I spent Tuesday with a farm-machinery distributor that rents equipment to spraying contractors. It wants an electric four-rotor crop-spraying drone, 10,000 a year. Walking crews can't keep up in wet fields, and tractors crush the rows.

**Work.** It carries 16 litres (16 kg). Ready to fly with an empty tank it weighs at most 25 kg, so that two people can lift it. Full rotor lift must be at least 1.8 times the loaded weight. It sprays 5 litres a minute, and the pilot changes the droplet size from the remote control. The water often comes from ponds and carries grit. Crews fill with a 50 mm spout.

**Power.** The contractors' charging trailers serve 48.1 V packs and are planned around 4,700 W in a fully loaded hover. One charge must give seven minutes at that load.

**Transport.** It rides in a covered pickup bed: 1,050 mm between the wheel arches, 600 mm under the cover.

**Rough use.** Tired pilots land hard with a full tank; allow five times the loaded weight on the landing gear. Everything is hosed down each evening, so the electronics need IP67. The spraying gear must come off without tools, because chemical residue may not go into the charging trailer.

**Repairs.** Rented machines come back with broken rotor arms. A depot must be able to exchange one arm with hand tools, without sending the aircraft away.

**Money.** The build cost, battery included, should stay under €2,800.

**Maker.** Our plant casts and moulds parts for farm machines. Its largest press for sheet metal is 80 tonnes, and it has nobody who lays up carbon fibre.

# The design

**What 38 kg asks of four rotors**

I budget 22 kg for the aircraft with its battery, so it takes off at 38 kg. Each rotor holds 38 × 9.81 / 4 = 93 N. Power sets the propeller size. With a diameter of 914 mm (36 inch), the air through each disc moves at 7.6 m/s, and the ideal power is 4 × 93 × 7.6 = 2,830 W. At 60% from battery to air that becomes 4,700 W. A 30 inch propeller would need about 5,650 W, so it loses.

Each motor drives its propeller directly. Hover takes about 4.2 N m at 2,300 rpm, against a rating of 4.5. Full thrust, 195 N at 3,400 rpm, takes 8.8 N m against a peak of 9. Both margins are under a tenth, so torque and winding heat have to be measured; if they run over, the motor needs a longer stator. A reducer would allow a smaller motor, but adds gears to wear and seal. Two 6001 bearings carry the shaft, and a washer under an M8 screw passes the thrust to them.

**Two metres of drone in a pickup bed**

Neighbouring rotors stand 1.1 m apart, which leaves just over 180 mm between blade tips and 2.01 m across them. The arms must fold.

A hinge at the frame is the obvious place. But the atomizers hang below the motors, and an arm laid along the body would bring them inside the tank's half width of 173 mm. I put the hinge 222 mm out. The front arms fold back by 140°, with their rotors 250 mm from the centreline. The rear arms then fold forward by 125° outside them, and a soft clip holds each pair together. The blades pivot in their clamps and are laid inward first. Folded, the aircraft is about 900 mm wide.

**The arm and its fold**

The tube is 28.6 mm across with a 2.1 mm wall. At the mouth of its root socket, 200 N acts on a lever of 575 mm: 115 N m on a section modulus of 1,078 mm³, or 107 MPa. Aluminium 6061-T6 yields at about 270. Carbon would save some 0.4 kg over four arms, but the plant can't make it, and buying it in would add cost.

The hinge pin stands upright, so thrust doesn't try to fold the arm; it bends the pin. At 403 mm from the rotor that is 81 N m. The fork's lugs take it 33 mm apart, at 2.4 kN each, and the 8 mm pin sees about 390 MPa. That calls for a class 12.9 shoulder screw, in bronze bushes.

A sprung latch with a 6° wedge draws the joint's faces together. Each rotor turns in the sense whose reaction presses its own joint shut, so the latch mainly holds against jolts.

**A wet half and a dry half**

With the tank built into the frame, the aircraft would be lighter, but the residue would travel with the electronics. I split it. The airframe carries battery, arms and avionics. A stand carries tank, pumps and legs. Four cones bear the airframe, pins on two of them align it, and four draw latches rated at 900 N hold it. About 20 kg hangs there; at twice gravity each latch sees 100 N. One plug and two push-in hoses connect the halves. The price is that the airframe has no feet of its own, and its atomizers and arm hoses still stay wet.

The battery drops in from above, over the tank, and a sprung bolt holds each end.

**Grit, drips and droplets**

Pressure nozzles fix the droplet size by their orifice and clog. A spinning disc under each motor sets it by speed, up to 16,000 rpm. Flinging 1.25 litres a minute off a 42 mm disc takes 0.021 kg/s × (35 m/s)² = 26 W, and the motor gives 50.

Diaphragm pumps have valves that grit holds open. In a peristaltic pump the liquid touches only the tube, which also shuts the line at rest. An 8 mm bore on a 20 mm radius holds 6.3 ml a turn. At 600 rpm, less over a quarter for the stretches that the three rollers pinch, each of the two pumps gives about 2.75 litres a minute. Geared for 500 rpm, the two would bring only 4.6 of the 5 litres. The price is a fifth more motor power, and a tube that wears faster and has to be replaced.

**Landing on a full tank**

At five times the weight each foot takes 466 N. The legs lean 26°, which bends the 22.2 × 1.2 mm tube with 60 N m at its socket: 150 MPa. If only two feet touch, it is 300 MPa, and 6061 would bend. So the legs are 7075, which yields at about 500 MPa and costs more.

The tank rests on the middles of two crossbars, 301 mm free between their clamps. Each sees about 150 MPa at the same load, and up to twice that if the load comes suddenly. 300 MPa is too much for 6061, so the crossbars are 7075 too. Their middles stay undrilled; the tank rests clamp on.

**Current, leads and seals**

Thirteen cells give 48.1 V and 16 Ah, or 770 Wh. Hover draws about 98 A. Full thrust draws about 350 A for seconds, from cells good for 400.

Harness and hose run inside each arm through the open fold, over rounded mouths, with slack coiled in the tubes. The arm feeds have no fuse, since a blown one would drop the aircraft. The power board sits in a cast nose that also cools it. Each speed controller sits on its arm under a finned lid. Collars stop these lids with their foam gaskets squeezed from 2 to 1.3 mm.

**Shapes for 10,000 a year**

This volume pays for dies. Corners, fold sockets, motor mounts, nose and stand are die-cast in A380, with draft, cored pockets and stock only where a neighbour needs a machined fit. Covers, leg clamps, feet and blades are moulded, mostly in glass-filled nylon. The tank is blow-moulded; its neck keeps at least 61 mm of bore even if the wall there isn't stretched at all. Beams and tubes are sawn and drilled. The battery tray is cut flat and then bent: 1.4 m of edge in 2.28 mm sheet needs about 45 tonnes, within the press.

Motor kits, pump motors, radars, computer, battery and stand latches and cells are bought.

**Building it, and changing an arm**

Beams and corners are joined first, then the inner arms go in. The nose is closed. Each outer arm is finished on the bench with its controller, motor and atomizer, then pinned on. The stand is built under the airframe. Blades and battery come last.

At its root an arm is held by one pinch screw and one locating screw, not by glue. A depot takes out the battery, lifts the airframe off its stand to reach the screws, undoes both, parts one plug and one hose, and draws the arm out.

**Against the brief**

- **Payload:** the tank's room works out at about 16 litres, with little air above; to be tested by filling. It has no baffles, so slosh is to be tested too.
- **Mass:** 22 kg budgeted against 25; to be weighed.
- **Lift:** met by calculation, 4 × 195 / 373 = 2.1 times the weight, against 1.8.
- **Supply:** 48.1 V met. 4,700 W in hover has no reserve; to be tested. Pumps and atomizers add 6 × 1.3 A × 48.1 V = 375 W while spraying, so either mass must come off, or the buyer must say that the 4,700 W leaves them out.
- **Flight time:** 80% of 770 Wh lasts 7.9 minutes at 4,700 W, against seven; met if that power is confirmed. With the spraying gear always running it is 7.3.
- **Flow:** met by calculation, 2 × 2.75 = 5.5 litres a minute against 5; to be tested. Motor heat and the flow from worn tubes must be measured at 600 rpm. Droplet size follows disc speed, which the remote control can reach through radio, CAN and driver boards; the sizes are to be tested.
- **Grit:** no pump valves, but the atomizers' check valves still have to be tested with pond water. If grit holds them open, the tank's strainer needs a finer mesh.
- **Spout:** met, at least 61 mm for 50.
- **Transport:** met, about 900 mm wide and 510 high when folded, against 1,050 and 600.
- **Landing:** the tubes hold if all four feet share the load; on two feet the legs see 300 MPa, which 7075 bears. Moulded clamps and feet and cast sockets are to be tested, also on two feet.
- **IP67:** to be tested. Pump motors with their drivers, both radars, the level sensor, the RTK antennas and the battery's connector are listed without this rating, so versions that have it must be specified first.
- **Spraying gear off without tools:** missed. Tank and pumps come off by hand, but atomizers and arm hoses stay on the airframe and must be rinsed. Still to be worked out are quick-release clamps for the atomizers, and a place within reach for their electric plugs, which are shut inside the stalks. Their hoses and the Y fittings on the rear beam need a path outside frame and arms, clear of folds and clips, though they snag more easily there. The model has none of this yet.
- **Arm exchange with hand tools:** met, with two screws, one plug and one hose.
- **Cost:** not costed; a priced parts list has to be set against the €2,800 before release. Aluminium tubes, direct drive and shared castings serve it.

Two risks stay open: four rotors give no spare if one fails, and the nylon blades need a fatigue test at their necks. If a rotor fails, a full aircraft falls: an opposite pair lifts 2 × 195 = 390 N against 373, which leaves too little to steer with. The manual, still to be written, must bar everyone from the field while it flies, and keep the pilot well clear. Whether that is enough, or a parachute is needed, is a question for the buyer, whose answer isn't in yet. The blades' necks must be thickened if they fail their test.

The aircraft can't be released until all its spraying gear comes off by hand, its blades are proven, IP67 and cost are settled, and the buyer has answered.

design.py (build123d, millimetres) builds the pieces and their assembly, and ends with product, the parts list, where each made piece names the folder of its shop programs. Its other words: bodies: what moves as one, the first standing still; joins: how the copies of a body hold; joints: a tree, each at 0 in the pose drawn; stops: copies that meet at the end of a range; loops: pins that close a linkage; springs: their two ends; cables: drawn only; order: each copy with the way it comes from, and how far; show: about six seconds of the product at work; carries: the load of its use; yearly: how many are made in a year; spec: the ratings, loads, sizes and flows of such a product; drives: what moves each axis; tools: tool points with their payload; balances: it walks, flies, swims or balances. Part 1 of 4:

FILE: design.py
"""Four-rotor crop sprayer, 16 litres, with folding arms and four rotary atomizers. The nose points to -x."""

from bisect import bisect
from collections import defaultdict
from functools import cache
from itertools import accumulate
from math import acos, asin, atan2, copysign, cos, degrees, hypot, pi, radians, sin, tan

from build123d import *


# Centre frame
ROOT_X, ROOT_Y, ROOT_Z = 130, 90, 383  # where side beam, cross beam and arm meet
BEAM_W, BEAM_H, BEAM_WALL = 20, 35, 2
CORNER_REACH, CORNER_TOP, CORNER_BOTTOM = 30, 25, -21
CORNER_RIB_AT, CORNER_RIB_T, CORNER_RIB_H = 6, 4, 17  # in the pockets, in line with both walls of each spigot
HASP_X, CROSS_SCREW_Y = 77, 46
HANDLE_BOSS, CONE_BOSS = (-22, 28), (11, -21)  # on a corner
HANDLE_D, HANDLE_WALL, HANDLE_BEND_R = 19.05, 1.2, 80
HANDLE_RISE, HANDLE_FALL = 24, 12
DUCT_L, DUCT_W, DUCT_H, DUCT_Z = 110, 12, 25, 385  # on the side beams, beside the battery
CAST_DRAFT, CORE_DRAFT, MOULD_DRAFT = 1.5, 2, 1

# Arms: x runs outward along the tube, from the root
ARM_HEADING, ARM_SWEEP, ARM_LENGTH = 47.5, 2, 625
TUBE_D, TUBE_WALL, TUBE_BORE, PASSAGE_D = 28.575, 2.1, 28.7, 22
ROOT_R, ROOT_SEAT, ROOT_MOUTH, ROOT_SCREW = 19, -4, 50, 8  # the locating screw stands where the tube is hardly bent
PINCH_X, PINCH_Z, PINCH_HALF, PINCH_L, PINCH_SLIT = 42, -19, 12.5, 14, 2.6
RELIEF_X, RELIEF_D = 18, 5  # the slit runs on through the corner's wall to a round end, so that the socket can close
SCREW_SEAT = TUBE_D / 2 - TUBE_WALL + 10  # from here an M5x10 ends flush with the tube's bore
FOLD_AT, FOLD_SEAT, FOLD_INNER, FOLD_OUTER, FOLD_SCREW = 222, 8, 52, 50, -28
FOLD_R, FOLD_COLLAR_R, FOLD_PASSAGE_D, FOLD_MOUTH_R = 20, 23, 25, 3
KNUCKLE_Y, KNUCKLE_R, FORK_HALF, SLOT_HALF, TONGUE_HALF = 29.5, 11, 19.9, 13.2, 12
SLOT_FLOOR, SLOT_END, SLOT_CORNER = -12.5, 16, 4
FOLD_RANGE, HINGE_PIN_L, BUSH_L = 140, 40, 8
FOLD_BESIDE = 360 - 2 * ARM_HEADING - FOLD_RANGE  # a rear arm folds until it lies along the front one, and clips on to it
CLIP_AT, CLIP_W, CLIP_WALL, CLIP_GAP, CLIP_FLANGE = (67.3, 3.3), 14, 5.5, 24.6, 6
LATCH_X, LATCH_Z, LATCH_T, LATCH_PIN_L, LATCH_RANGE = 22, 25, 5.6, 6, 11
HOOK_R, HOOK_AT, HOOK_WEDGE = 31.16, 184.2, 6  # from the latch's pin to where its hook bears, and the slope of the hook's face
SPRING_X, SPRING_FROM, SPRING_TO, SPRING_D, SPRING_WIRE, SPRING_FREE = 43, -17.5, -34, 7, 0.9, 20.5
PLUG_D, PLUG_L, ARM_PLUG_X, ARM_PLUG_Z, SMALL_PLUG_D, SMALL_PLUG_L = 14, 32, -10, 3.5, 8, 26  # mated in-line plugs; each half passes the ports on its way

# Arm end: x from the motor's axis, z from the tube's
MOUNT_SEAT, MOUNT_MOUTH, MOUNT_SCREW, MOUNT_TOP, MOUNT_FRONT, MOUNT_FLOOR = -37, -86, -78, 52, 21, -19
MOTOR_SCREWS = [(x, y) for x in (-15, 15) for y in (-26, 26)]
MOTOR_SCREW_Z, LAMP_Z, LAMP_W, LAMP_H, LAMP_SCREWS = 46.2, 11, 32, 56, (-21, 21)
LAMP_PORT_Y, LAMP_PORT_D, LAMP_PLUG_L, MOTOR_PLUG_AT, MOTOR_PLUG_RISE = -7.5, 7, 14, (6.5, 2, 21), 39
STALK_PIVOT, STALK_LUG_HALF, STALK_CHEEK = (-35, -43), 3.4, 8
STALK_JOINT, ATOMIZER_Z, DISC_Z, DISC_R = -114, -200, -248, 21
FEED_X, FEED_TOP, FEED_KINK, FEED_LEAN, FEED_BEND_R, FEED_TIP, FEED_D = 21.5, -158, -214, 12, 20, 22, 4
VALVE_L, ORIFICE_D = 12, 2.6  # 0.2 bar at 1.4 litres a minute, which keeps the line within the pump tube's rating
CONTROLLER_X, CONTROLLER_L, CONTROLLER_W, CONTROLLER_H = -133, 90, 48, 35
CONTROLLER_SCREWS = [(x, y) for x in (-39.5, 39.5) for y in (-18.5, 18.5)]
CONTROLLER_EARS, EAR_T = [(x, y) for x in (-30, 0, 30) for y in (-28, 28)], 4
DRIVER_L, DRIVER_W, DRIVER_NOTCH, DRIVER_Z, DRIVER_SCREWS = 83, 41, 6.5, 32, [(-37, 0), (-7.5, 0), (37, 0)]
SUPPLY_PADS, SUPPLY_YS, PHASE_PADS, PHASE_YS = -15.5, (3.7, -3.7), 12, (-13, 0, 13)  # on the driver board
TRANSISTOR_XS, TRANSISTOR_YS, TRANSISTOR_H, FILLER_T, PIGTAIL_PADS = (4, 20), (-3, 3), 1.1, 1.4, (37.5, 5.6)  # two transistors make a switch
CONTROLLER_PORTS, PORT_D, PORT_BORE, PORT_Z = (-19, 19), 17, 14.3, 9.5
GASKET_T, GASKET_GAP, STOP_D, BOARD_T, PAD_T, PAD_GAP = 2, 1.3, 5.4, 1.6, 2, 1.7  # collars stop the lids with their foam squeezed 35%

# Motor and propeller
MOTOR_R, BELL_Z, HUB_Z = 51, 63, 93
STATOR_R, STATOR_BORE_R, STATOR_Z, STATOR_H, MAGNET_R, MAGNET_H = 44, 17.5, 64, 16, 49, 19
BEARING_Z, BEARING_W, BEARING_R, BEARING_SEAT_R, SHAFT_R = (53, 72), 8, 14, 13.99, 6  # two 6001 bearings
HUB_SCREWS = [(12.5 * cos(radians(a)), 12.5 * sin(radians(a))) for a in (45, 135, 225, 315)]
BLADE_PIVOT, CLAMP_T, CLAMP_GAP, CAP_T = 38, 6.5, 14, 4.5
BLADE_EYE_R, BLADE_ROOT_T, BLADE_WASHER_T, BLADE_RANGE = 18.5, 10, 1.6, 116  # the eye carries 3.2 kN at full speed, with 15 MPa in its net section
BLADE_PITCH, BLADE_CAMBER = 406, 0.02  # 36 x 16 inch: with its twist under load, 91 N at 2,300 rpm and 195 N at 3,400
# From the pivot: leading edge, trailing edge, thickness, share of the full twist
BLADE_ROWS = [(24, 15, -15, 6.1, 0), (42, 20, -24, 6.1, 0), (70, 26, -39, 6.1, 0.55), (100, 32, -48, 5.8, 1), (160, 32, -47, 5.2, 1),
              (260, 27, -37, 4, 1), (356, 17, -27, 2.7, 1), (401, 10, -22, 2.1, 1), (419, -4, -19, 1.8, 1)]
ROTOR_HEADINGS = (104, 84, -12, 5)

# Nose: from the middle of its lower rear edge
NOSE_Z, NOSE_L, NOSE_W, NOSE_H, NOSE_WALL = 360, 124, 108, 38, 2.4
NOSE_SCREWS = [(-6.5, -47.5), (-6.5, 47.5), (-116, -44.5), (-116, 44.5)]
NOSE_BOLTS, NOSE_BOLT_Z, HARNESS_YS, LEAD_YS, HARNESS_Z = (-20, 20, -33, 33), 33, (-32, -20, 20, 32), (-7, 7), 19
NOSE_BOSS_D, STUD_D, DATA_Z, DATA_SLEEVE_D = 8.4, 8, 30, 6
NOSE_BACK, SEAL_T, SEAL_GAP, SLEEVE_D, SLEEVE_BORE, SENSOR_GAP = 4.6, 2.5, 2, 10, 7.6, 0.8
POWER_X, POWER_L, POWER_W, POWER_Z, DAMPER_H, DECK_T = -61, 94, 94, 8.5, 16, 1.21
# On the power board: two screw terminals for each pole of the pack, and a plus and a minus for the front and the rear arm of a side
BATTERY_PADS, ARM_PADS, TERMINAL_W, TERMINAL_H, LUG_L = (30, 40.5), [((10, 14), (-6, 23)), ((10, 32), (-6, 41))], 9, 7, 14
TERMINAL_PIN_D, TERMINAL_PINS = 1.5, [2.54 * (k - 1.5) for k in range(4)]  # four by four
FRONT_SOCKET_X, PUMP_SOCKET_X, BUS_SOCKET_X = -42, -3, 44
POWER_SCREWS = [(x, y) for x in (-41, 41) for y in (-42, 42)]
RADAR_X, RADAR_Z, RADAR_R, RADAR_HALF, SENSOR_SCREWS = -149, 13, 22, 68, (-12, 12)
CHEEK_Y, CHEEK_T, CHEEK_SCREWS = 52.6, 3, [(33, -6), (33, 6)]  # from the radar's axis
ALTIMETER_X, PAYLOAD_X, PLINTHS, LINK_AT, LINK_BOSS = -84, -47, [(-94, -22), (-94, 22)], (-114, 34), 6

# Battery
BATTERY_X, BATTERY_Z, BATTERY_L, BATTERY_W, CASE_H, LID_H, CASE_WALL = 14, 330, 168, 130, 88, 34, 2.4
TRAY_T, TRAY_L, TRAY_INSIDE, TRAY_W, TRAY_BEND_R = 2.28, 176, 129.6, 198, 2.5
CASE_LUG, BOLT_LAP, BOLT_TRAVEL, BOLT_WEDGE, LATCH_SCREWS, LATCH_FOOT = 8, 5.5, 6.5, 8, (-12, 12), 3  # a sprung bolt holds each end of the pack down
BUTTON_AT, BREATHER_AT = (66, 0), (-66, 30)

# Stand
STAND_Z, STAND_L, STAND_W, STAND_H, STAND_RAIL = 317, 300, 200, 22, 21
LEG_TOP, LEG_TILT, LEG_D, LEG_WALL, LEG_SEAT = (131, 86), 26, 22.225, 1.2, 10
LEG_SOCKET_L, LEG_SOCKET_SCREW, SOCKET_SCREWS = 48, 34, [(-18.5, -24), (-18.5, 24)]
BAR_Z, BAR_D, BAR_WALL, BAR_SEAT, BAR_SCREW, TEE_SCREW = 138, 14.287, 2, 16, 33, 18
FOOT_R, FOOT_L, FOOT_OFFSET, FOOT_SEAT, FOOT_SCREW = 12, 90, 6, 18, 38
SADDLE_SCREWS, BRACKET_SCREWS, BRACKET_T = [(x, y) for x in (-24, 24) for y in (-11.5, 11.5)], (100, 136), 2.66
HASP_PIVOT, HASP_PIN, HASP_TAIL, HASP_RANGE, STAND_LIFT = (7, 36), (6, 27), 10, 120, 60  # the loop's pin shuts 1 mm past centre

# Tank: height, front, widest line, rear, half width, fullness in front and behind
TANK_ROWS = [(60, -48, -28, -9, 19, 2, 2), (63, -57, -28, -4, 25, 2, 2), (72, -74, -26, 12, 36, 2, 2), (84, -94, -20, 44, 58, 2.1, 2.1),
             (98, -116, -10, 86, 90, 2.2, 2.3),
             (113, -140, -2, 130, 118, 2.3, 2.7), (127, -161, 0, 157, 129, 2.7, 3.2), (148, -168, 0, 165, 132, 2.8, 3.6), (175, -158, 0, 163, 148, 2.9, 4),
             (205, -146, 0, 159, 164, 3, 4.3), (229, -136, 0, 155, 167, 3, 4.5), (237, -137, 0, 158, 173, 3, 4.5), (255, -128, 0, 153, 173, 3, 4.5),
             (290, -115, 0, 148, 171, 3, 4.5), (308, -106, 0, 141, 167, 3, 4.5), (321, -82, 0, 114, 162, 3, 4), (331, -50, 0, 72, 157, 3, 3.5),
             (335, -22, 0, 32, 152, 3, 3)]
TANK_WALL, TANK_DECK, TANK_SHOULDER, TANK_SECTIONS = 2.5, 309.5, 124, 48
NECK_AT, NECK_LEAN, NECK_L, NECK_D, LUG_Z, LUG_HALF, BAYONET_TURN = (0, 118, 268), 45, 96, 76, 7, 8, 35
PARISON_D, PARISON_WALL, SPIGOT_D = 110, 7.4, 56  # the cap's spigot clears even a neck that keeps the parison's whole wall
OUTLET_X, LEVEL_X, TANK_PORT_D, STEM_D, HAT_T = -28, -20, 18, 14, 2

# Pumps
PUMPS, PUMP_TURNS = [(112, 88), (169, 101)], (-90, 0)
TRACK_R, PUMP_WALL, PUMP_H, PUMP_TUBE_D, PUMP_TUBE_WALL, PUMP_TUBE_Z = 25.5, 2.5, 25, 11, 1.5, 17
ROLLER_R, ROLLER_AT, ROLLER_Z, ROLLER_H = 6.9, 16.2, 9.7, 14.6  # the rollers squeeze the two walls of the tube by a fifth
ROLLER_BUSH_D, ROLLER_BUSH_L, ROLLER_BORE = 8, 12, 7.9  # a stock 5 x 8 x 12 bush is pressed into each roller
SHAFT_FLAT = 0.5  # on the 6 mm shafts of pumps and atomizers
PUMP_SCREWS, COVER_SCREWS = [(-11, 0), (11, 0)], [(-21, 21), (21, 21), (0, -31)]

X, Y, Z = Vector(1, 0, 0), Vector(0, 1, 0), Vector(0, 0, 1)
CUT = Mode.SUBTRACT
ALONG_X = Plane.YZ  # a sketch in (y, z), or a profile turned about x
SIDE = Plane.XZ  # a sketch in (x, z)
PITCH = {3: 0.5, 4: 0.7, 5: 0.8, 6: 1, 8: 1.25, 12: 1}


# Features

def rectangle(x0, x1, y0, y1, r=0):
    return [(x0, y0, r), (x1, y0, r), (x1, y1, r), (x0, y1, r)]


def centred(length, width, r=0):
    return rectangle(-length / 2, length / 2, -width / 2, width / 2, r)


def bends(corners):
    """For each corner (x, y) or (x, y, radius), counterclockwise: the point, its radius, the ways in and out, and the angle turned."""
    corners = [(*c, 0)[:3] for c in corners]
    if sum(a[0] * b[1] - b[0] * a[1] for a, b in zip(corners, corners[1:] + corners[:1])) < 0:
        corners.reverse()
    points = [Vector(x, y) for x, y, _ in corners]
    for k, point in enumerate(points):
        before, after = (point - points[k - 1]).normalized(), (points[(k + 1) % len(points)] - point).normalized()
        yield point, corners[k][2], before, after, atan2(before.cross(after).Z, before.dot(after))


def inset(corners, by):
    """The outline that runs a wall's thickness inside another."""
    moved = [(p + Z.cross(a + b).normalized() * (by / cos(turn / 2)), r and max(r - copysign(1, turn) * by, 1.5)) for p, r, a, b, turn in bends(corners)]
    return [(p.X, p.Y, r) for p, r in moved]


def around(*circles):
    """The corners of an outline that is drawn tight round circles (x, y, radius), taken counterclockwise."""
    normals = [atan2(b[1] - a[1], b[0] - a[0]) - acos((a[2] - b[2]) / hypot(b[0] - a[0], b[1] - a[1])) for a, b in zip(circles, circles[1:] + circles[:1])]
    corners = []
    for k, (x, y, r) in enumerate(circles):
        turn = (normals[k] - normals[k - 1]) % (2 * pi)
        count = 2 if r and turn > 2 else 1
        for angle in (normals[k - 1] + turn * (i + 0.5) / count for i in range(count)):
            corners.append((x + r * cos(angle) / cos(turn / count / 2), y + r * sin(angle) / cos(turn / count / 2), r))
    return corners


def arcs(corners):
    """Start, middle and end of the arc at each corner, and the angle that it turns."""
    return [(p - a * (r * tan(abs(turn) / 2)), p + (b - a).normalized() * (r / cos(turn / 2) - r) if r else p, p + b * (r * tan(abs(turn) / 2)), turn)
            for p, r, a, b, turn in bends(corners)]


def outline(corners, on=Plane.XY):
    rounds = arcs(corners)
    with BuildSketch(on) as sketch:
        with BuildLine():
            for (start, middle, end, _), following in zip(rounds, rounds[1:] + rounds[:1]):
                if (end - start).length > 1e-5:
                    ThreePointArc(start, middle, end)
                if (following[0] - end).length > 1e-5:
                    Line(end, following[0])
        make_face()
    return sketch.sketch


def pad(corners, z0, z1, draft=0, on=Plane.XY, edge=0):
    """An outline at z0, extruded to z1; it narrows by the draft, and its far edge is rounded."""
    with BuildPart() as part:
        extrude(outline(corners), abs(z1 - z0), taper=draft)
        if edge:
            fillet(part.faces().sort_by(Axis.Z)[-1].edges(), edge)
    return on.offset(z0).location * (part.part if z1 > z0 else part.part.mirror(Plane.XY))


def slab(corners, half, draft=CAST_DRAFT, on=Plane.XY, edge=0):
    """A pad to both sides of the parting plane."""
    return [pad(corners, 0, side * half, draft, on, edge) for side in (1, -1)]


def spun(profile, on=Plane.XY):
    """A profile (radius, height) revolved about the plane's normal."""
    with BuildPart() as part:
        revolve(outline(profile, SIDE), Axis.Z)
    return on.location * part.part


def peg(at, along, length, d, draft=0):
    """A round boss or core of diameter d at its root."""
    return spun([(0, 0), (d / 2, 0), (d / 2 - length * tan(radians(draft)), length), (0, length)], Plane(at, z_dir=along))


def ring(bore, outside, z0, z1):
    return spun(rectangle(bore / 2, outside / 2, z0, z1))


def hole(at, along, d, depth, **more):
    """A drilled hole; depth is that of the full diameter."""
    return {"at": Vector(at), "along": Vector(along), "d": d, "depth": depth, **more}


def tapped(at, along, size, depth):
    return hole(at, along, round(size - PITCH[size], 1), depth + 3 * PITCH[size], tap=size, tap_depth=depth, pitch=PITCH[size])


def drilled(holes):
    """What the drills, taps and reamers take out."""
    tools = []
    for h in holes:
        r = h.get("ream", h["d"]) / 2
        thread = [(h["tap"] / 2, 0), (h["tap"] / 2, h["tap_depth"]), (r, h["tap_depth"])] if "tap" in h else [(r, 0)]
        mouth = [(h["countersink"] / 2, 0), (r, h["countersink"] / 2 - r)] if "countersink" in h else thread
        tools.append(spun([(0, 0), *mouth, (r, h["depth"]), (0, h["depth"] + 0.6 * r)], Plane(h["at"], z_dir=h["along"])))
    return tools


def gate(at, out, width, depth, pull=Z):
    """Where the melt comes in: the middle of the gate's trimmed face, the way out, its sizes and the mould's pull."""
    return Vector(at), out, (width, depth), pull


def gate_stub(at, out, size, pull):
    return pad(rectangle(-1.2, 0, -size[0] / 2, size[0] / 2), -size[1] / 2, size[1] / 2, on=Plane(at, x_dir=out, z_dir=pull))


def flatted(d, z0, z1, flat_from, flat_to):
    """A 6 mm shaft with a flat, or the hole for it."""
    return peg((0, 0, z0), Z, z1 - z0, d) - pad(rectangle(d / 2 - SHAFT_FLAT, 5, -5, 5), flat_from, flat_to)


def smooth(rows, count):
    """Rows at even steps, on curves that pass through the given ones without overshooting."""
    steps = [hypot(b[0] - a[0], max(abs(v - u) for u, v in zip(a[1:], b[1:]))) for a, b in zip(rows, rows[1:])]
    rates = [[(v - u) / h for u, v in zip(a, b)] for a, b, h in zip(rows, rows[1:], steps)]
    slopes = [rates[0], *([2 * p * q / (p + q) if p * q > 0 else 0 for p, q in zip(a, b)] for a, b in zip(rates, rates[1:])), rates[-1]]
    out = []
    for i in range(count):
        s, k = i * sum(steps) / (count - 1), 0
        while k < len(steps) - 1 and s > steps[k]:
            s, k = s - steps[k], k + 1
        t, h = s / steps[k], steps[k]
        out.append([(1 + 2 * t) * (1 - t) ** 2 * a + t * (1 - t) ** 2 * h * p + t * t * (3 - 2 * t) * b + t * t * (t - 1) * h * q
                    for a, b, p, q in zip(rows[k], rows[k + 1], slopes[k], slopes[k + 1])])
    return out


def heading(angle, rise=0):
    return Vector(cos(radians(angle)) * cos(radians(rise)), sin(radians(angle)) * cos(radians(rise)), sin(radians(rise)))


def socket_core(mouth, inward, seat, through, passage=PASSAGE_D, stock=0.45):
    """The cored hole for an arm tube, with stock for boring, and the cable passage behind it."""
    r, lean = TUBE_BORE / 2 - stock, tan(radians(1.2))
    return spun([(0, 0), (r, 0), (r - seat * lean, seat - 0.4), (passage / 2 + 0.5, seat - 0.4), (passage / 2 + 0.5 - (through - seat) * lean, through),
                 (0, through)], Plane(mouth, z_dir=inward))


def socket_bore(mouth, inward, seat):
    r = TUBE_BORE / 2
    return spun([(0, -1), (r + 1.5, -1), (r, 0.5), (r, seat), (0, seat)], Plane(mouth, z_dir=inward))


def bell_mouth(inward):
    """The rounded mouth of a fold's passage, over which harness and hose slide."""
    r, reach = FOLD_PASSAGE_D / 2 + 0.5, FOLD_MOUTH_R + 0.2
    return spun([(0, -0.5), (r + reach, -0.5), (r + reach, 0), (r, 0, FOLD_MOUTH_R), (r - 0.1, FOLD_MOUTH_R), (0, FOLD_MOUTH_R)], Plane((0, 0, 0), z_dir=inward))


# Arms

def tube(d, wall, x0, x1, holes):
    with BuildPart() as part:
        with BuildSketch(ALONG_X.offset(x0)):
            Circle(d / 2)
            Circle(d / 2 - wall, mode=CUT)
        extrude(amount=x1 - x0)
        add(drilled(holes), mode=CUT)
    return part.part


def wall_hole(x, side, d):
    return hole((x, 0, side * TUBE_D / 2), -side * Z, d, 7)


INNER_TUBE = (ROOT_SEAT, FOLD_AT - FOLD_SEAT)
INNER_TUBE_HOLES = [wall_hole(ROOT_SCREW, -1, 5.2), *[wall_hole(FOLD_AT + FOLD_SCREW, side, 5.2) for side in (1, -1)]]
OUTER_TUBE = (FOLD_AT + FOLD_SEAT, ARM_LENGTH + MOUNT_SEAT)
OUTER_TUBE_HOLES = [wall_hole(FOLD_AT + LATCH_X, -1, 5.2), wall_hole(ARM_LENGTH + MOUNT_SCREW, -1, 5.2),
                    *[wall_hole(ARM_LENGTH + CONTROLLER_X + x, 1, PORT_D) for x in CONTROLLER_PORTS]]


def make_inner_tube():
    return tube(TUBE_D, TUBE_WALL, *INNER_TUBE, INNER_TUBE_HOLES)


def make_outer_tube():
    return tube(TUBE_D, TUBE_WALL, *OUTER_TUBE, OUTER_TUBE_HOLES)


def knuckle(side, half):
    """The hinge's lug with its cored web, on the side of the joint's face given. Pin and lugs carry the whole bending moment of the thrust."""
    corners = around((0, KNUCKLE_Y, KNUCKLE_R), (-42, 13, 0), (-42, 6, 0), (0, 6, 0), (0, KNUCKLE_Y - KNUCKLE_R - 0.2, 0))
    pocket = [(-7, 9), (-7, 22, 1), (-11.5, 25, 2), (-11.5, 30, 1.5), (-34, 15.2), (-34, 9)] if side > 0 else [(-15, 9), (-15, 25.5, 1.5), (-31, 16), (-31, 9)]
    with BuildPart() as part:
        add(slab([(-side * x, y, r) for x, y, r in corners], half))
        add([pad([(-side * p[0], *p[1:]) for p in pocket], up * half, up * 2, CORE_DRAFT) for up in (1, -1)], mode=CUT)
    return part.part


FORK_CORE = pad(rectangle(SLOT_END + 0.2, 50, 0.2 - SLOT_HALF, SLOT_HALF - 0.2, SLOT_CORNER), KNUCKLE_R + 1, SLOT_FLOOR + 0.5, CAST_DRAFT, ALONG_X)
INNER_SOCKET_HOLES = [hole((0, KNUCKLE_Y, FORK_HALF), -Z, 7.8, 2 * FORK_HALF + 3, ream=8),
                      *[tapped((FOLD_SCREW, 0, up * SCREW_SEAT), -up * Z, 5, 11) for up in (1, -1)]]

INNER_SOCKET_GATE = gate((-47, -FOLD_COLLAR_R - 0.1, 0), -Y, 5, 3.6)


@cache
def inner_socket_casting():
    """Alike above and below, so that it serves the left and the right arms."""
    with BuildPart() as part:
        add(knuckle(-1, FORK_HALF))
        add([pad(rectangle(-17, -3.5, 7, 17.5, 1.5), up * FORK_HALF, up * (SLOT_HALF + 2.5), CORE_DRAFT) for up in (1, -1)], mode=CUT)
        add(gate_stub(*INNER_SOCKET_GATE))
        add(spun([(0, 0), (FOLD_R, 0), (FOLD_R, -40), (FOLD_COLLAR_R, -43, 2), (FOLD_COLLAR_R, 2 - FOLD_INNER, 2), (FOLD_R + 1, -FOLD_INNER), (0, -FOLD_INNER)],
                 ALONG_X))
        for up in (1, -1):
            add(pad(rectangle(-9.3, -1.5, -3.3, 6, 1), up * 17, up * (LATCH_Z + LATCH_T), CAST_DRAFT))  # the latch's catch
            add(peg((FOLD_SCREW, 0, up * 15), up * Z, SCREW_SEAT - 15, 11, 3))
        add([peg((FOLD_SCREW, 0, up * SCREW_SEAT), -up * Z, 5, 3.9, 3) for up in (1, -1)], mode=CUT)
        add([socket_core((-FOLD_INNER, 0, 0), X, FOLD_INNER - FOLD_SEAT, FOLD_INNER, FOLD_PASSAGE_D), bell_mouth(-X), FORK_CORE], mode=CUT)
    return part.part


def make_inner_socket():
    with BuildPart() as part:
        add(inner_socket_casting())
        add(socket_bore((-FOLD_INNER, 0, 0), X, FOLD_INNER - FOLD_SEAT), mode=CUT)
        add(pad(rectangle(SLOT_END, 50, -SLOT_HALF, SLOT_HALF, SLOT_CORNER), KNUCKLE_R + 1, SLOT_FLOOR, on=ALONG_X), mode=CUT)
        add(drilled(INNER_SOCKET_HOLES), mode=CUT)
    return part.part


OUTER_SOCKET_HOLES = [hole((0, KNUCKLE_Y, TONGUE_HALF), -Z, 9.8, 2 * TONGUE_HALF + 3, ream=10),
                      *[tapped((LATCH_X, 0, up * LATCH_Z), -up * Z, 5, 14) for up in (1, -1)],
                      hole((SPRING_X, -FOLD_R, 0), Y, SPRING_D + 0.5, FOLD_R + SPRING_FROM - 0.1)]


@cache
def outer_socket_casting():
    with BuildPart() as part:
        add(knuckle(1, TONGUE_HALF))
        add(spun([(0, 0), (FOLD_R, 0), (FOLD_R, 12), (FOLD_R + 1, 14), (FOLD_R + 1, 30), (FOLD_R - 0.5, 33), (FOLD_R - 1, FOLD_OUTER), (0, FOLD_OUTER)],
                 ALONG_X))
        for up in (1, -1):
            add(peg((LATCH_X, 0, up * 15), up * Z, LATCH_Z - 15, 14, 3))
            add(pad(rectangle(3, 10, -3.3, 4.3, 1), up * 17, up * (LATCH_Z + LATCH_T), CAST_DRAFT))  # the latch's stop
        add([peg((LATCH_X, 0, up * LATCH_Z), -up * Z, 9, 3.9, CAST_DRAFT) for up in (1, -1)], mode=CUT)
        add([socket_core((FOLD_OUTER, 0, 0), -X, FOLD_OUTER - FOLD_SEAT, FOLD_OUTER, FOLD_PASSAGE_D), bell_mouth(X),
             *[peg((0, KNUCKLE_Y, up * TONGUE_HALF), -up * Z, TONGUE_HALF, 9.2, 3) for up in (1, -1)]], mode=CUT)
    return part.part


def make_outer_socket():
    with BuildPart() as part:
        add(outer_socket_casting())
        add(socket_bore((FOLD_OUTER, 0, 0), -X, FOLD_OUTER - FOLD_SEAT), mode=CUT)
        add(drilled(OUTER_SOCKET_HOLES), mode=CUT)
    return part.part


def spring_seat(hand):
    return peg((SPRING_X, hand * SPRING_TO, 0), hand * Y, 3, SPRING_D + 0.5, -CORE_DRAFT)  # cored with a flat floor


def make_latch(hand):
    """A sprung hook with a ramped nose; the paddle, pressed toward the tube, opens it.
    The hook's face is a self-locking wedge about the pin: it draws the joint's faces together, and goes deeper as it wears."""
    wedge = [X * LATCH_X + heading(HOOK_AT + a) * HOOK_R * (1 - radians(a) * tan(radians(HOOK_WEDGE))) for a in (8, 2, -2, -8)]
    plate = [(-23, -19.5, 6), (14, -19.5, 4), (20, -37, 3), (54, -37, 2), (54, -29, 3), (34, -14, 8), (32, 11, 7), (4, 11, 1), (4, 7.5, 0.8), (12, 7.5, 1),
             (12, -4.1, 1), *[(p.X, p.Y, r) for p, r in zip(wedge, (0.8, 0, 0, 0.5))], (-11, 2, 0.5), (-23, -9, 1.5)]
    with BuildPart() as part:
        add(pad(plate, LATCH_Z + 0.1, LATCH_Z + 0.1 + LATCH_T, MOULD_DRAFT))
        add(pad(rectangle(24, 52, -36.8, -32.4, 1.5), LATCH_Z + 0.1, -8, 0.8))
        add(peg((LATCH_X, 0, LATCH_Z + LATCH_PIN_L), -Z, LATCH_PIN_L, 6.3, 0.6), mode=CUT)
        if hand < 0:
            mirror(about=Plane.XZ, mode=Mode.REPLACE)
        add(spring_seat(hand), mode=CUT)
    return part.part


def make_latch_a():
    return make_latch(1)


def make_latch_b():
    return make_latch(-1)


def make_latch_spring():
    with BuildPart() as part:
        add(ring(SPRING_D - 2 * SPRING_WIRE, SPRING_D, 0, SPRING_FROM - SPRING_TO))
    return part.part


MOUNT_GATE = gate((STALK_PIVOT[0], 0, STALK_PIVOT[1] - 17.1), -Z, 4.5, 6, Y)
HOSE_PORT, LEAD_PORT, PHASE_PORT, MOUNT_FLOOR_T = (6, -4), (-4, 6.5), (-27, 0), 3  # each port has a grommet
LAMP_SEAT = rectangle(-LAMP_W / 2, LAMP_W / 2, LAMP_Z - LAMP_H / 2, LAMP_Z + LAMP_H / 2, 6)
MOUNT_CHEEK = [(-33, -14, 2), (-9, -14, 3), (-9, 10, 6), (4, 24, 2), (-33, 24, 5)]
MOUNT_POCKET = pad(rectangle(-33.5, 16, -16, 16, 5), MOUNT_TOP, MOUNT_FLOOR + MOUNT_FLOOR_T, 1)
MOUNT_HOLES = [*[hole((x, y, MOTOR_SCREW_Z), Z, 4.5, 7, countersink=9) for x, y in MOTOR_SCREWS],
               tapped((MOUNT_SCREW, 0, -SCREW_SEAT), Z, 5, 12), hole((STALK_PIVOT[0], STALK_LUG_HALF + 0.2, STALK_PIVOT[1]), -Y, 6.2, 9),
               *[tapped((MOUNT_FRONT, 0, LAMP_Z + z), -X, 3, 8) for z in LAMP_SCREWS], hole((MOUNT_FRONT, LAMP_PORT_Y, LAMP_Z), -X, LAMP_PORT_D, 8),
               *[hole((*port, MOUNT_FLOOR), Z, 10, 5) for port in (HOSE_PORT, LEAD_PORT)]]


@cache
def mount_casting():
    with BuildPart() as part:
        add(slab(rectangle(-38, MOUNT_FRONT - 1, MOUNT_FLOOR, MOUNT_TOP + 12, 6), 19.5, on=SIDE, edge=4))
        add(pad(centred(120, 60), MOUNT_TOP, MOUNT_TOP + 15), mode=CUT)
        add(spun([(0, 44.6), (36, 47, 1), (36, MOUNT_TOP), (0, MOUNT_TOP)]))
        add(spun([(0, -34), (17.8, -34), (17.8, -66), (22, -70, 2), (22, MOUNT_MOUTH + 2, 2), (20, MOUNT_MOUTH), (0, MOUNT_MOUTH)], ALONG_X))
        add([peg((MOUNT_SCREW, 0, -18), -Z, SCREW_SEAT - 18, 11, 3), gate_stub(*MOUNT_GATE)])
        add(slab(around((*STALK_PIVOT, 17), (-14, -16, 0), (-54, -16, 0)), STALK_LUG_HALF, 3, SIDE))
        add([peg((STALK_PIVOT[0], 0, STALK_PIVOT[1]), side * Y, STALK_LUG_HALF + 0.2, 15, 3) for side in (1, -1)])  # the faces that the stalk's fork grips
        add([pad(LAMP_SEAT, MOUNT_FRONT - 4, MOUNT_FRONT, on=ALONG_X), *[pad(MOUNT_CHEEK, side * 19.4, side * 21, 20, SIDE) for side in (1, -1)]])
        add([MOUNT_POCKET, socket_core((MOUNT_MOUTH, 0, 0), X, MOUNT_SEAT - MOUNT_MOUTH, -28 - MOUNT_MOUTH)], mode=CUT)
    return part.part


def make_motor_mount():
    with BuildPart() as part:
        add(mount_casting())
        add(socket_bore((MOUNT_MOUTH, 0, 0), X, MOUNT_SEAT - MOUNT_MOUTH), mode=CUT)
        add(drilled(MOUNT_HOLES), mode=CUT)
    return part.part


CLIP_HOLES = [hole((0, 0, -SCREW_SEAT - CLIP_FLANGE), Z, 5.2, CLIP_FLANGE + 1)]


@cache
def clip_moulding():
    """The hook under a rear arm's mount. Its heel lies against the mount's collar, and its jaws snap over the folded front arm."""
    (y, z), half, r, under = CLIP_AT, CLIP_W / 2, TUBE_D / 2, -SCREW_SEAT - CLIP_FLANGE
    stem = [(-8, under, 1.5), (18, under, 10), (y - r, z - 8), (y - r - 2, z - 2), (23, -18.5, 2), (18, -13.3, 1.5), (9.1, -SCREW_SEAT),
            (-8, -SCREW_SEAT, 1.5)]
    mouth = [(y + along, z + side * (CLIP_GAP / 2 + flare)) for side in (1, -1) for along, flare in [(0, 0), (9, 0), (21, 6)][::side]]
    with BuildPart() as part:
        add([*slab(stem, half, MOULD_DRAFT, ALONG_X), *[peg((0, y, z), side * X, half, TUBE_D + 2 * CLIP_WALL, MOULD_DRAFT) for side in (1, -1)]])
        for side in (1, -1):
            add([peg((0, y, z), side * X, half, TUBE_D, -3), pad(mouth, side * half, 0, MOULD_DRAFT, ALONG_X)], mode=CUT)
            add(peg((side * half, 17.6, -SCREW_SEAT), -side * X, half - 2.5, 4, CORE_DRAFT), mode=CUT)
    return part.part


def make_arm_clip():
    with BuildPart() as part:
        add(clip_moulding())
        add(drilled(CLIP_HOLES), mode=CUT)
    return part.part


def make_lamp_cap():
    """The red lens of the position lamp; z points out of the arm's end."""
    rim = centred(LAMP_W, LAMP_H, 6)
    with BuildPart() as part:
        add(pad(rim, 0, 12, 4, edge=4))
        add(pad(inset(rim, 2), 0, 10, 4, edge=2), mode=CUT)
        add([peg((0, y, 10.5), -Z, 10.5, 11.5, 1) for y in LAMP_SCREWS])
        add([peg((0, y, 12), -Z, 9.5, 6.6, 1) for y in LAMP_SCREWS] + [peg((0, y, 0), Z, 3, 3.4) for y in LAMP_SCREWS], mode=CUT)
    return part.part


# Speed controller

CONTROLLER_RIM = centred(CONTROLLER_L, CONTROLLER_W, 5)
CONTROLLER_FLOOR, LID_Z = 17.5, CONTROLLER_H + GASKET_GAP
EARS = [[(x - 4, copysign(22.5, y)), (x + 4, copysign(22.5, y)), (x + 4, y + copysign(3.8, y), 3.5), (x - 4, y + copysign(3.8, y), 3.5)] for x, y in CONTROLLER_EARS]
BRIDGE = rectangle(TRANSISTOR_XS[0] - 7, TRANSISTOR_XS[1] + 4, -20, 20, 1)  # what the gap filler covers


def make_controller_body():
    """A tray that straddles the arm tube; two collars key it there and line the holes for the leads."""
    with BuildPart() as part:
        add(pad(CONTROLLER_RIM, CONTROLLER_H, 0.3, 0.8))
        add([pad(ear, CONTROLLER_H, CONTROLLER_H - EAR_T, MOULD_DRAFT) for ear in EARS])
        add(pad(centred(CONTROLLER_L - 16, CONTROLLER_W + 1.4), CONTROLLER_H, CONTROLLER_FLOOR, 0.8))  # a band along each side, and its ribs
        add([pad(rectangle(x - 0.9, x + 0.9, -CONTROLLER_W / 2 - 2, CONTROLLER_W / 2 + 2), CONTROLLER_H, 6, 0.6) for x in (-22, -8, 8, 22)])
        add(pad(inset(CONTROLLER_RIM, 2.2), CONTROLLER_H, CONTROLLER_FLOOR, 0.8), mode=CUT)
        add(pad(inset(CONTROLLER_RIM, 2.5), 0.3, CONTROLLER_FLOOR - 2.4, 0.8), mode=CUT)
        for x, y in CONTROLLER_SCREWS:
            add([peg((x, y, 16), Z, CONTROLLER_H - 16, 8.2, 0.6), peg((x, y, 16), -Z, 15.7, 7.8, 0.6)])
            add([peg((x, y, CONTROLLER_H), -Z, CONTROLLER_H - 16, 3.8, 0.6), peg((x, y, 0), Z, 16, 3.74, 0.6)], mode=CUT)
        add(peg((-CONTROLLER_L, 0, 0), X, 2 * CONTROLLER_L, TUBE_D), mode=CUT)
        add([peg((x, y, CONTROLLER_H - EAR_T), Z, EAR_T, 3.5, 1) for x, y in CONTROLLER_EARS], mode=CUT)
        add([peg((x, 0, 16), -Z, 16 - PORT_Z, PORT_D - 0.3, 0.6) for x in CONTROLLER_PORTS])
        add([peg((x, 0, 16), way, 7, PORT_BORE, -0.6) for x in CONTROLLER_PORTS for way in (Z, -Z)], mode=CUT)
    return part.part


def make_controller_saddle():
    half = CONTROLLER_L / 2 - 0.5
    with BuildPart() as part:
        add(spun([(0, -half), (TUBE_D / 2 + 2, -half), (19, 1 - half), (19, 4 - half), (17, 5 - half), (17, half - 5), (19, half - 4), (19, half - 1),
                  (TUBE_D / 2 + 2, half), (0, half)], ALONG_X))
        split(bisect_by=Plane.XY.offset(-0.3), keep=Keep.BOTTOM)
        add(pad(inset(CONTROLLER_RIM, 0.5), -0.3, -3.2))
        add([peg((x, y, -3), -Z, 1, 7) for x, y in CONTROLLER_SCREWS])
        add(peg((-CONTROLLER_L, 0, 0), X, 2 * CONTROLLER_L, TUBE_D), mode=CUT)
        add([peg((x, y, -20), Z, 16, 6.8, 1) for x, y in CONTROLLER_SCREWS] + [peg((x, y, 0), -Z, 4.1, 3.6, 1) for x, y in CONTROLLER_SCREWS], mode=CUT)
    return part.part


CONTROLLER_LID_HOLES = [*[tapped((x, y, CONTROLLER_H), Z, 3, 10) for x, y in CONTROLLER_SCREWS + CONTROLLER_EARS],
                        *[tapped((x, y, DRIVER_Z + BOARD_T), Z, 3, 5.5) for x, y in DRIVER_SCREWS]]


@cache
def controller_lid_casting():
    """The finned heat sink that closes the controller. Its plinth comes down to the bridge, and spares the joints of the phase leads."""
    with BuildPart() as part:
        add(pad(CONTROLLER_RIM, LID_Z, LID_Z + 3, 1))
        add([pad(rectangle(x - 1.2, x + 1.2, -21.5, 21.5, 1), LID_Z + 3, LID_Z + 11, 3) for x in (-24, -18, -12, -6, 0, 6, 12, 18, 24)])
        add([pad(rectangle(side * 27, side * 44, -23, 23, 4), LID_Z + 3, LID_Z + 6.5, 10) for side in (1, -1)])
        add([peg((x, y, LID_Z), -Z, LID_Z - DRIVER_Z - BOARD_T, 6.6, 3) for x, y in DRIVER_SCREWS])
        add(peg((*DRIVER_SCREWS[1], LID_Z + 3), Z, 5, 9, 3))
        add([pad(ear, LID_Z, LID_Z + 5, 3) for ear in EARS])
        add([peg((x, y, LID_Z), -Z, GASKET_GAP, STOP_D, 3) for x, y in CONTROLLER_SCREWS + CONTROLLER_EARS])
        add(pad(BRIDGE, LID_Z, plinth := DRIVER_Z + BOARD_T + FILLER_T, 3))
        add([peg((PHASE_PADS, y, plinth), Z, LID_Z - plinth, 7, 3) for y in PHASE_YS], mode=CUT)
        add(pad(rectangle(-20.5, -3.6, -17, -9.6, 1), LID_Z, LID_Z + 1.3, 3), mode=CUT)  # over the converters' coils
    return part.part


def make_controller_lid():
    with BuildPart() as part:
        add(controller_lid_casting())
        add(drilled(CONTROLLER_LID_HOLES), mode=CUT)
    return part.part


def notched(length, width, ear):
    """A rectangle that spares a screw's boss in each corner."""
    x, y = length / 2, width / 2
    return [(sx * a, sy * b, 1) for sx, sy in ((1, 1), (-1, 1), (-1, -1), (1, -1)) for a, b in ((x, y - ear), (x - ear, y - ear), (x - ear, y))[::sx * sy]]


def flat_piece(corners, thickness, holes=(), openings=()):
    """A blank with round holes (x, y, diameter) and other openings."""
    with BuildPart() as part:
        add(pad(corners, 0, thickness))
        for tool in [*[peg((x, y, 0), Z, thickness, d) for x, y, d in holes], *[pad(o, 0, thickness) for o in openings]]:
            add(tool, mode=CUT)
    return part.part


CONTROLLER_GASKET = (CONTROLLER_RIM, GASKET_T, [(x, y, STOP_D) for x, y in CONTROLLER_SCREWS], [notched(CONTROLLER_L - 6.4, CONTROLLER_W - 6.4, 7.6)])
DRIVER_BOARD = (notched(DRIVER_L, DRIVER_W, DRIVER_NOTCH), BOARD_T, [*[(x, y, 3.2) for x, y in DRIVER_SCREWS], *[(SUPPLY_PADS, y, 3) for y in SUPPLY_YS],
                                                                     *[(PHASE_PADS, y, 3) for y in PHASE_YS]])


def make_controller_gasket():
    return flat_piece(*CONTROLLER_GASKET)


def make_thermal_pad():
    return flat_piece(centred(6, 31), PAD_T)  # from the power board's converters to the casting


def make_gap_filler():
    """It beds the twelve transistors and the copper of their drains against the lid."""
    with BuildPart() as part:
        add(pad(BRIDGE, 0, FILLER_T))
        add([Pos(x, y + dy) * pad(centred(6.8, 5.4), 0, TRANSISTOR_H) for x in TRANSISTOR_XS for y in PHASE_YS for dy in TRANSISTOR_YS], mode=CUT)
        add([peg((PHASE_PADS, y, 0), Z, FILLER_T, 7) for y in PHASE_YS], mode=CUT)
    return part.part


def make_driver_board():
    return flat_piece(*DRIVER_BOARD)


# Motor

STOCK = 0.5
BASE_HOLES = [tapped((x, y, MOUNT_TOP), Z, 4, 9.5) for x, y in MOTOR_SCREWS]
BASE_PORTS = [peg((*PHASE_PORT, 56), -Z, 5, 10.1, CAST_DRAFT), *[peg(heading(a) * 43 + Z * 57, -Z, 5, 6, 3) for a in range(30, 360, 60)]]  # phase leads, drains
BASE_GATE, BELL_GATE = gate((0, MOTOR_R + 0.1, 57.2), Y, 6, 2.4), gate((0, MOTOR_R + 0.4, BELL_Z + 1.2), Y, 6.5, 2.4)
LIP_Z, PILOT_R, PILOT_Z = BEARING_Z[1] + BEARING_W, 15.8, 49
GROOVE_D, GROOVE_W, GROOVE_TOP, CIRCLIP_T = 29.4, 1.3, BEARING_Z[0] - 0.1, 1.2  # DIN 472, bore 28


@cache
def base_casting():
    under = MOUNT_TOP - STOCK
    with BuildPart() as part:
        add(spun([(BEARING_R - 0.3, PILOT_Z), (PILOT_R + 0.4, PILOT_Z), (PILOT_R + 0.6, under), (37, under), (37.5, MOUNT_TOP + 0.3), (MOTOR_R - 2.5, 54),
                  (MOTOR_R, 56), (MOTOR_R - 0.2, BELL_Z - 1),
                  (MOTOR_R - 2.4, BELL_Z - 1), (MOTOR_R - 2.8, 57, 1), (36, 55, 1), (20.4, 55, 1.5), (20, STATOR_Z + STOCK),
                  (STATOR_BORE_R + 0.9, STATOR_Z + STOCK), (STATOR_BORE_R + 0.4, LIP_Z + 2),
                  (11.6, LIP_Z + 2), (11.8, LIP_Z - STOCK), (BEARING_R - 1.1, LIP_Z - STOCK)]))
        add([gate_stub(*BASE_GATE), *[peg((x, y, 54), Z, 5.5, 10, 3) for x, y in MOTOR_SCREWS]])
        add(BASE_PORTS, mode=CUT)
    return part.part


def make_motor_base():
    with BuildPart() as part:
        add(base_casting())
        add(spun([(0, PILOT_Z), (BEARING_R + 0.5, PILOT_Z), (BEARING_SEAT_R, PILOT_Z + 0.5), (BEARING_SEAT_R, LIP_Z), (0, LIP_Z)]), mode=CUT)
        add(ring(20, GROOVE_D, GROOVE_TOP - GROOVE_W, GROOVE_TOP), mode=CUT)
        add([ring(2 * PILOT_R, 80, PILOT_Z, MOUNT_TOP), ring(2 * STATOR_BORE_R - 0.04, 44, STATOR_Z, LIP_Z + 2), *drilled(BASE_HOLES)], mode=CUT)
    return part.part


BELL_HOLES = [tapped((x, y, HUB_Z), -Z, 4, 12) for x, y in HUB_SCREWS]
BELL_VENTS = [Rot(0, 0, a) * pad([(35, -8, 1.5), (44, -11, 1.5), (44, 11, 1.5), (35, 8, 1.5)], 92, 87, 3) for a in range(0, 360, 45)]


@cache
def bell_casting():
    with BuildPart() as part:
        add(spun([(SHAFT_R - 0.4, LIP_Z), (8, LIP_Z), (8.4, 86, 1), (18, 86, 1), (20, 88.5, 1), (MAGNET_R - 3.5, 88.5, 1), (MAGNET_R - 1.6, 86, 1),
                  (MAGNET_R - 1.4, BELL_Z + MAGNET_H - STOCK),
                  (MAGNET_R - 0.8, BELL_Z + MAGNET_H - STOCK), (MAGNET_R - 0.3, BELL_Z), (MOTOR_R + 0.3, BELL_Z), (MOTOR_R + 0.1, 73), (MOTOR_R - 0.3, 74),
                  (MOTOR_R - 0.6, 87, 2),
                  (MOTOR_R - 4.5, 91, 2), (20.5, 91), (19, HUB_Z), (SHAFT_R - 0.9, HUB_Z)]))
        add([gate_stub(*BELL_GATE), *[peg((x, y, 87), -Z, 4, 9.4, 3) for x, y in HUB_SCREWS]])
        add(BELL_VENTS, mode=CUT)
    return part.part


def make_motor_bell():
    with BuildPart() as part:
        add(bell_casting())
        add([ring(40, 2 * MAGNET_R + 0.05, BELL_Z, BELL_Z + MAGNET_H), peg((0, 0, LIP_Z - 1), Z, 15, 2 * SHAFT_R - 0.03), *drilled(BELL_HOLES)], mode=CUT)
    return part.part


SHAFT_END, SHAFT_HEAD_R, SHAFT_HEAD_H, SHAFT_TAP = BEARING_Z[0] + 0.5, 8, 3, 16


def make_motor_shaft():
    """Its head centres the blade clamp. The screw in its lower end clamps bell, inner rings and spacer against the head, and carries the thrust."""
    top = HUB_Z + SHAFT_HEAD_H
    with BuildPart() as part:
        add(spun([(0, SHAFT_END), (SHAFT_R - 0.5, SHAFT_END), (SHAFT_R, SHAFT_END + 0.5), (SHAFT_R, HUB_Z), (SHAFT_HEAD_R, HUB_Z), (SHAFT_HEAD_R, top - 0.5),
                  (SHAFT_HEAD_R - 0.5, top), (0, top)]))
        add(drilled([tapped((0, 0, SHAFT_END), Z, 8, SHAFT_TAP)]), mode=CUT)
    return part.part


OUTER_SPACER, INNER_SPACER, SPACER_L = (24.9, 27.9), (12.1, 15.5), BEARING_Z[1] - BEARING_Z[0] - BEARING_W  # bore and outside


def plain_ring(bore, outside, height, z=0):
    with BuildPart() as part:
        add(ring(bore, outside, z, z + height))
    return part.part


def make_bearing_spacer():
    return plain_ring(*OUTER_SPACER, SPACER_L)


def make_shaft_spacer():
    return plain_ring(*INNER_SPACER, SPACER_L)


def make_stator():
    """24 wound teeth on a carrier with six round holes."""
    with BuildPart() as part:
        add(ring(2 * STATOR_BORE_R, 2 * STATOR_R, STATOR_Z, STATOR_Z + STATOR_H))
        add([Rot(0, 0, a) * pad(rectangle(29, STATOR_R - 1.5, -3.4, 3.4, 1), STATOR_Z - 3.5, STATOR_Z + STATOR_H + 3.5) for a in range(0, 360, 15)])
        add([peg(heading(a) * 24 + Z * STATOR_Z, Z, STATOR_H, 7) for a in range(30, 360, 60)], mode=CUT)
    return part.part


def make_magnet_ring():
    """28 magnets on a steel yoke."""
    with BuildPart() as part:
        add(ring(2 * MAGNET_R - 4.4, 2 * MAGNET_R, BELL_Z, BELL_Z + MAGNET_H))
        add([Rot(0, 0, k * 360 / 28) * pad(rectangle(STATOR_R + 0.5, MAGNET_R - 2, -4.2, 4.2), STATOR_Z, STATOR_Z + STATOR_H) for k in range(28)])
    return part.part


# Propeller

CLAMP_PLAN = around((BLADE_PIVOT, 0, 15), (0, 0, 28), (-BLADE_PIVOT, 0, 15), (0, 0, 28))
CLAMP_HOLES = [hole((0, 0, 0), Z, 15.5, CLAMP_T + CLAMP_GAP + 2, ream=16.03), *[hole((x, y, 0), Z, 4.3, CLAMP_T + CLAMP_GAP + 1) for x, y in HUB_SCREWS],
               *[tapped((x, 0, CLAMP_T), -Z, 6, CLAMP_T + 2) for x in (-BLADE_PIVOT, BLADE_PIVOT)]]
CLAMP_GATE, CAP_GATE = gate((0, 28.1, 1.2), Y, 4, 2.4), gate((0, 28.1, 0.8), Y, 4.5, 1.6)
CAP_HOLES = [*[hole((x, y, 0), Z, 4.3, CAP_T + 1) for x, y in HUB_SCREWS], *[hole((x, 0, 0), Z, 6.1, CAP_T + 1) for x in (-BLADE_PIVOT, BLADE_PIVOT)]]


@cache
def clamp_casting():
    with BuildPart() as part:
        add([pad(CLAMP_PLAN, 0, CLAMP_T, CORE_DRAFT), gate_stub(*CLAMP_GATE)])
        add(peg((0, 0, CLAMP_T), Z, CLAMP_GAP, 34.6, CORE_DRAFT))
        top = CLAMP_T + CLAMP_GAP
        add([peg((0, 0, top), -Z, top, 15.4, CAST_DRAFT), *[peg(heading(a) * 12.5 + Z * top, -Z, top - 3, 3.9 if a % 90 else 5, CORE_DRAFT)
                                                            for a in range(0, 360, 45)]], mode=CUT)
    return part.part


def make_blade_clamp():
    with BuildPart() as part:
        add(clamp_casting())
        add(drilled(CLAMP_HOLES), mode=CUT)
    return part.part

@cache
def clamp_cap_casting():
    with BuildPart() as part:
        add([pad(CLAMP_PLAN, 0, CAP_T, 5, edge=2), gate_stub(*CAP_GATE)])
        add(spun([(17, CAP_T - 1), (25.5, CAP_T - 1), (22, CAP_T + 7, 2), (18, CAP_T + 7, 1)]))  # a crown round the screw heads
        add(spun([(20.2, 0), (23.6, 0), (21.6, CAP_T + 3, 0.6), (20.6, CAP_T + 3)]), mode=CUT)
    return part.part


def make_clamp_cap():
    with BuildPart() as part:
        add(clamp_cap_casting())
        add(drilled(CAP_HOLES), mode=CUT)
    return part.part


BLADE_GATE = gate((-BLADE_EYE_R - 0.1, 0, 0), -X, 3.6, 3.4)


def blade_stations():
    """For each section: x, and from the trailing to the leading edge (y, height of the middle line, half thickness)."""
    stations = []
    for x, lead, trail, thick, share in smooth(BLADE_ROWS, 22):
        slope, points = share * BLADE_PITCH / (2 * pi * (x + BLADE_PIVOT)), []
        for u in (1, 0.8, 0.6, 0.4, 0.25, 0.12, 0.04, 0):
            y = lead + (trail - lead) * u
            points.append((y, y * slope + share * 4 * BLADE_CAMBER * (lead - trail) * u * (1 - u), 0.5 + (thick / 2 - 0.5) * 2.6 * u ** 0.5 * (1 - u)))
        stations.append((x, points))
    return stations


def blade_root():
    """The eye is cored to a web between its hub and its rim, and the rim runs out along the neck as two ribs."""
    half, web, rib = BLADE_ROOT_T / 2, 2.7, 3.7
    with BuildPart() as part:
        add(slab(around((0, 0, BLADE_EYE_R), (32, -13, 3), (32, 13, 3)), half, CORE_DRAFT))
        for up in (1, -1):
            add(pad(around((0, 0, BLADE_EYE_R - rib), (38, -8.5, 3), (38, 8.5, 3)), up * half, up * web, CORE_DRAFT), mode=CUT)
            add(pad([(10, up * half), (26, up * (web + 0.1)), (36, up * (web + 0.1)), (36, up * half)], -20, 20, on=SIDE), mode=CUT)
            add(peg((0, 0, 0), up * Z, half, 10.3 + 2 * rib, MOULD_DRAFT))
            add(peg((0, 0, up * half), -up * Z, half, 10.3, 0.8), mode=CUT)
        add(gate_stub(*BLADE_GATE))
    return part.part


def make_blade(hand):
    """A cambered, twisted blade; hand 1 turns counterclockwise, seen from above."""
    with BuildPart() as part:
        stations = blade_stations()
        for run_of_stations in (stations[:2], stations[1:5], stations[4:]):  # the flat neck, the twist into full pitch, the working blade
            for x, points in run_of_stations:
                with BuildSketch(ALONG_X.offset(x)):
                    with BuildLine():
                        upper, lower = [[(y, z + side * half) for y, z, half in points] for side in (1, -1)]
                        for run in (upper, lower[::-1]):
                            Spline(run)
                        Line(upper[-1], lower[-1])
                        Line(lower[0], upper[0])
                    make_face()
            loft()
        add(blade_root())
        if hand < 0:
            mirror(about=Plane.XZ, mode=Mode.REPLACE)
    return part.part


def make_blade_ccw():
    return make_blade(1)


def make_blade_cw():
    return make_blade(-1)


# Atomizer

STALK_SLOT = pad(rectangle(-60, 20, -STALK_LUG_HALF - 0.5, STALK_LUG_HALF + 0.5), -20, -80, 0.6)
STALK_CORE = peg((0, 0, STALK_JOINT), Z, 54, 25.5, 0.6)
STALK_PORT = peg((0, 0, 0), -Z, 61, SMALL_PLUG_D + 2, 0.6)
STALK_SCREW_Z, ATOMIZER_SCREW_Z = STALK_JOINT + 8, ATOMIZER_Z + 8
STALK_FLAT, ATOMIZER_FLAT = 15.2, 17.5


def make_stalk():
    with BuildPart() as part:
        add(slab(around((*STALK_PIVOT, 15.5), (-4, -72, 7), (3, -61, 7)), STALK_CHEEK, CORE_DRAFT, SIDE, 1.5))
        add(STALK_SLOT, mode=CUT)
        add(spun([(0, STALK_JOINT), (15, STALK_JOINT), (14.3, -57.5, 5), (0, -57)]))
        add([peg((0, side * 13, STALK_SCREW_Z), side * Y, STALK_FLAT - 13, 7.5, 5) for side in (1, -1)])
        add([STALK_CORE, STALK_PORT], mode=CUT)
        add([peg((STALK_PIVOT[0], side * STALK_CHEEK, STALK_PIVOT[1]), -side * Y, 5, 6.4, 1) for side in (1, -1)], mode=CUT)
        add([peg((0, side * STALK_FLAT, STALK_SCREW_Z), -side * Y, 4, 3.4, 1) for side in (1, -1)], mode=CUT)
    return part.part


ATOMIZER_HOLES = [hole((0, -13, STALK_SCREW_Z), Y, 3.2, 27), hole((-ATOMIZER_FLAT, 0, ATOMIZER_SCREW_Z), X, 3.3, 4),
                  hole((FEED_X, 0, ATOMIZER_Z), Z, FEED_D, 31)]


@cache
def atomizer_moulding():
    with BuildPart() as part:
        add(pad(around((FEED_X, 0, 4.2), (13, 3, 1), (13, -3, 1)), ATOMIZER_Z, ATOMIZER_Z + 30, 0.6))
        add(pad(rectangle(-ATOMIZER_FLAT - 0.06, -15, -3.6, 3.6), ATOMIZER_Z, ATOMIZER_SCREW_Z + 4, 0.6))
        add([pad(rectangle(x - 1.2, x + 1.2, -17.8, 17.8), ATOMIZER_Z, ATOMIZER_Z + 60, 0.6) for x in (-4, 4)])  # a pair of ribs on each side
        add(spun([(0, ATOMIZER_Z), (17, ATOMIZER_Z), (15, STALK_JOINT), (12.55, STALK_JOINT), (12.37, STALK_JOINT + 16), (0, STALK_JOINT + 16)]))
        add(spun([(0, ATOMIZER_Z), (14.6, ATOMIZER_Z), (12.7, STALK_JOINT - 4), (10.5, STALK_JOINT - 2), (10.3, STALK_JOINT + 16), (0, STALK_JOINT + 16)]),
            mode=CUT)
        add([peg((FEED_X, 0, ATOMIZER_Z + z), way, 15, FEED_D - 0.2, 0.6) for z, way in ((0, Z), (30, -Z))], mode=CUT)
    return part.part


def make_atomizer_housing():
    with BuildPart() as part:
        add(atomizer_moulding())
        add(drilled(ATOMIZER_HOLES), mode=CUT)
    return part.part


def make_atomizer_motor():
    with BuildPart() as part:
        add(spun([(3.1, ATOMIZER_Z + 12), (3.1, -226), (12, -226, 1.5), (16.5, ATOMIZER_Z), (14.5, ATOMIZER_Z), (14, ATOMIZER_Z + 24), (0, ATOMIZER_Z + 24),
                  (0, ATOMIZER_Z + 12)]))
        add(peg((-14.5, 0, ATOMIZER_SCREW_Z), X, 7, 3), mode=CUT)
    return part.part


def make_atomizer_shaft():
    with BuildPart() as part:
        add(flatted(6, DISC_Z + 3, ATOMIZER_Z + 11.9, DISC_Z + 3, DISC_Z + 6.5))
        add(peg((0, 0, DISC_Z + 3), Z, 8, 3), mode=CUT)
    return part.part


def make_disc():
    """Radial ribs lead the liquid to the rim; the hub's cone flings it away from the bearings."""
    with BuildPart() as part:
        add(spun([(1.7, 0), (DISC_R - 4, 0, 3), (DISC_R, 3), (DISC_R - 0.1, 4), (DISC_R - 1.5, 4), (DISC_R - 4.5, 2, 2), (6, 2, 1.5), (5, 18), (3.5, 18),
                  (3.35, 6), (1.7, 6)]))
        add(flatted(6.1, 3, 6, 3, 6), mode=CUT)
        add([Rot(0, 0, a) * pad(rectangle(10, DISC_R - 2, -0.5, 0.5), 1.7, 3.4) for a in range(0, 360, 15)])
    return part.part


def bent_tube(points, radius, d, wall):
    with BuildPart() as part:
        with BuildLine() as path:
            FilletPolyline(points, radius=radius)
        with BuildSketch(Plane(points[0], z_dir=points[1] - points[0])):
            Circle(d / 2)
            Circle(d / 2 - wall, mode=CUT)
        sweep(path=path.line)
    return part.part


FEED_PATH = [Vector(FEED_X, 0, FEED_TOP), Vector(FEED_X, 0, FEED_KINK), Vector(FEED_X, 0, FEED_KINK) + heading(180, FEED_LEAN - 90) * FEED_TIP]
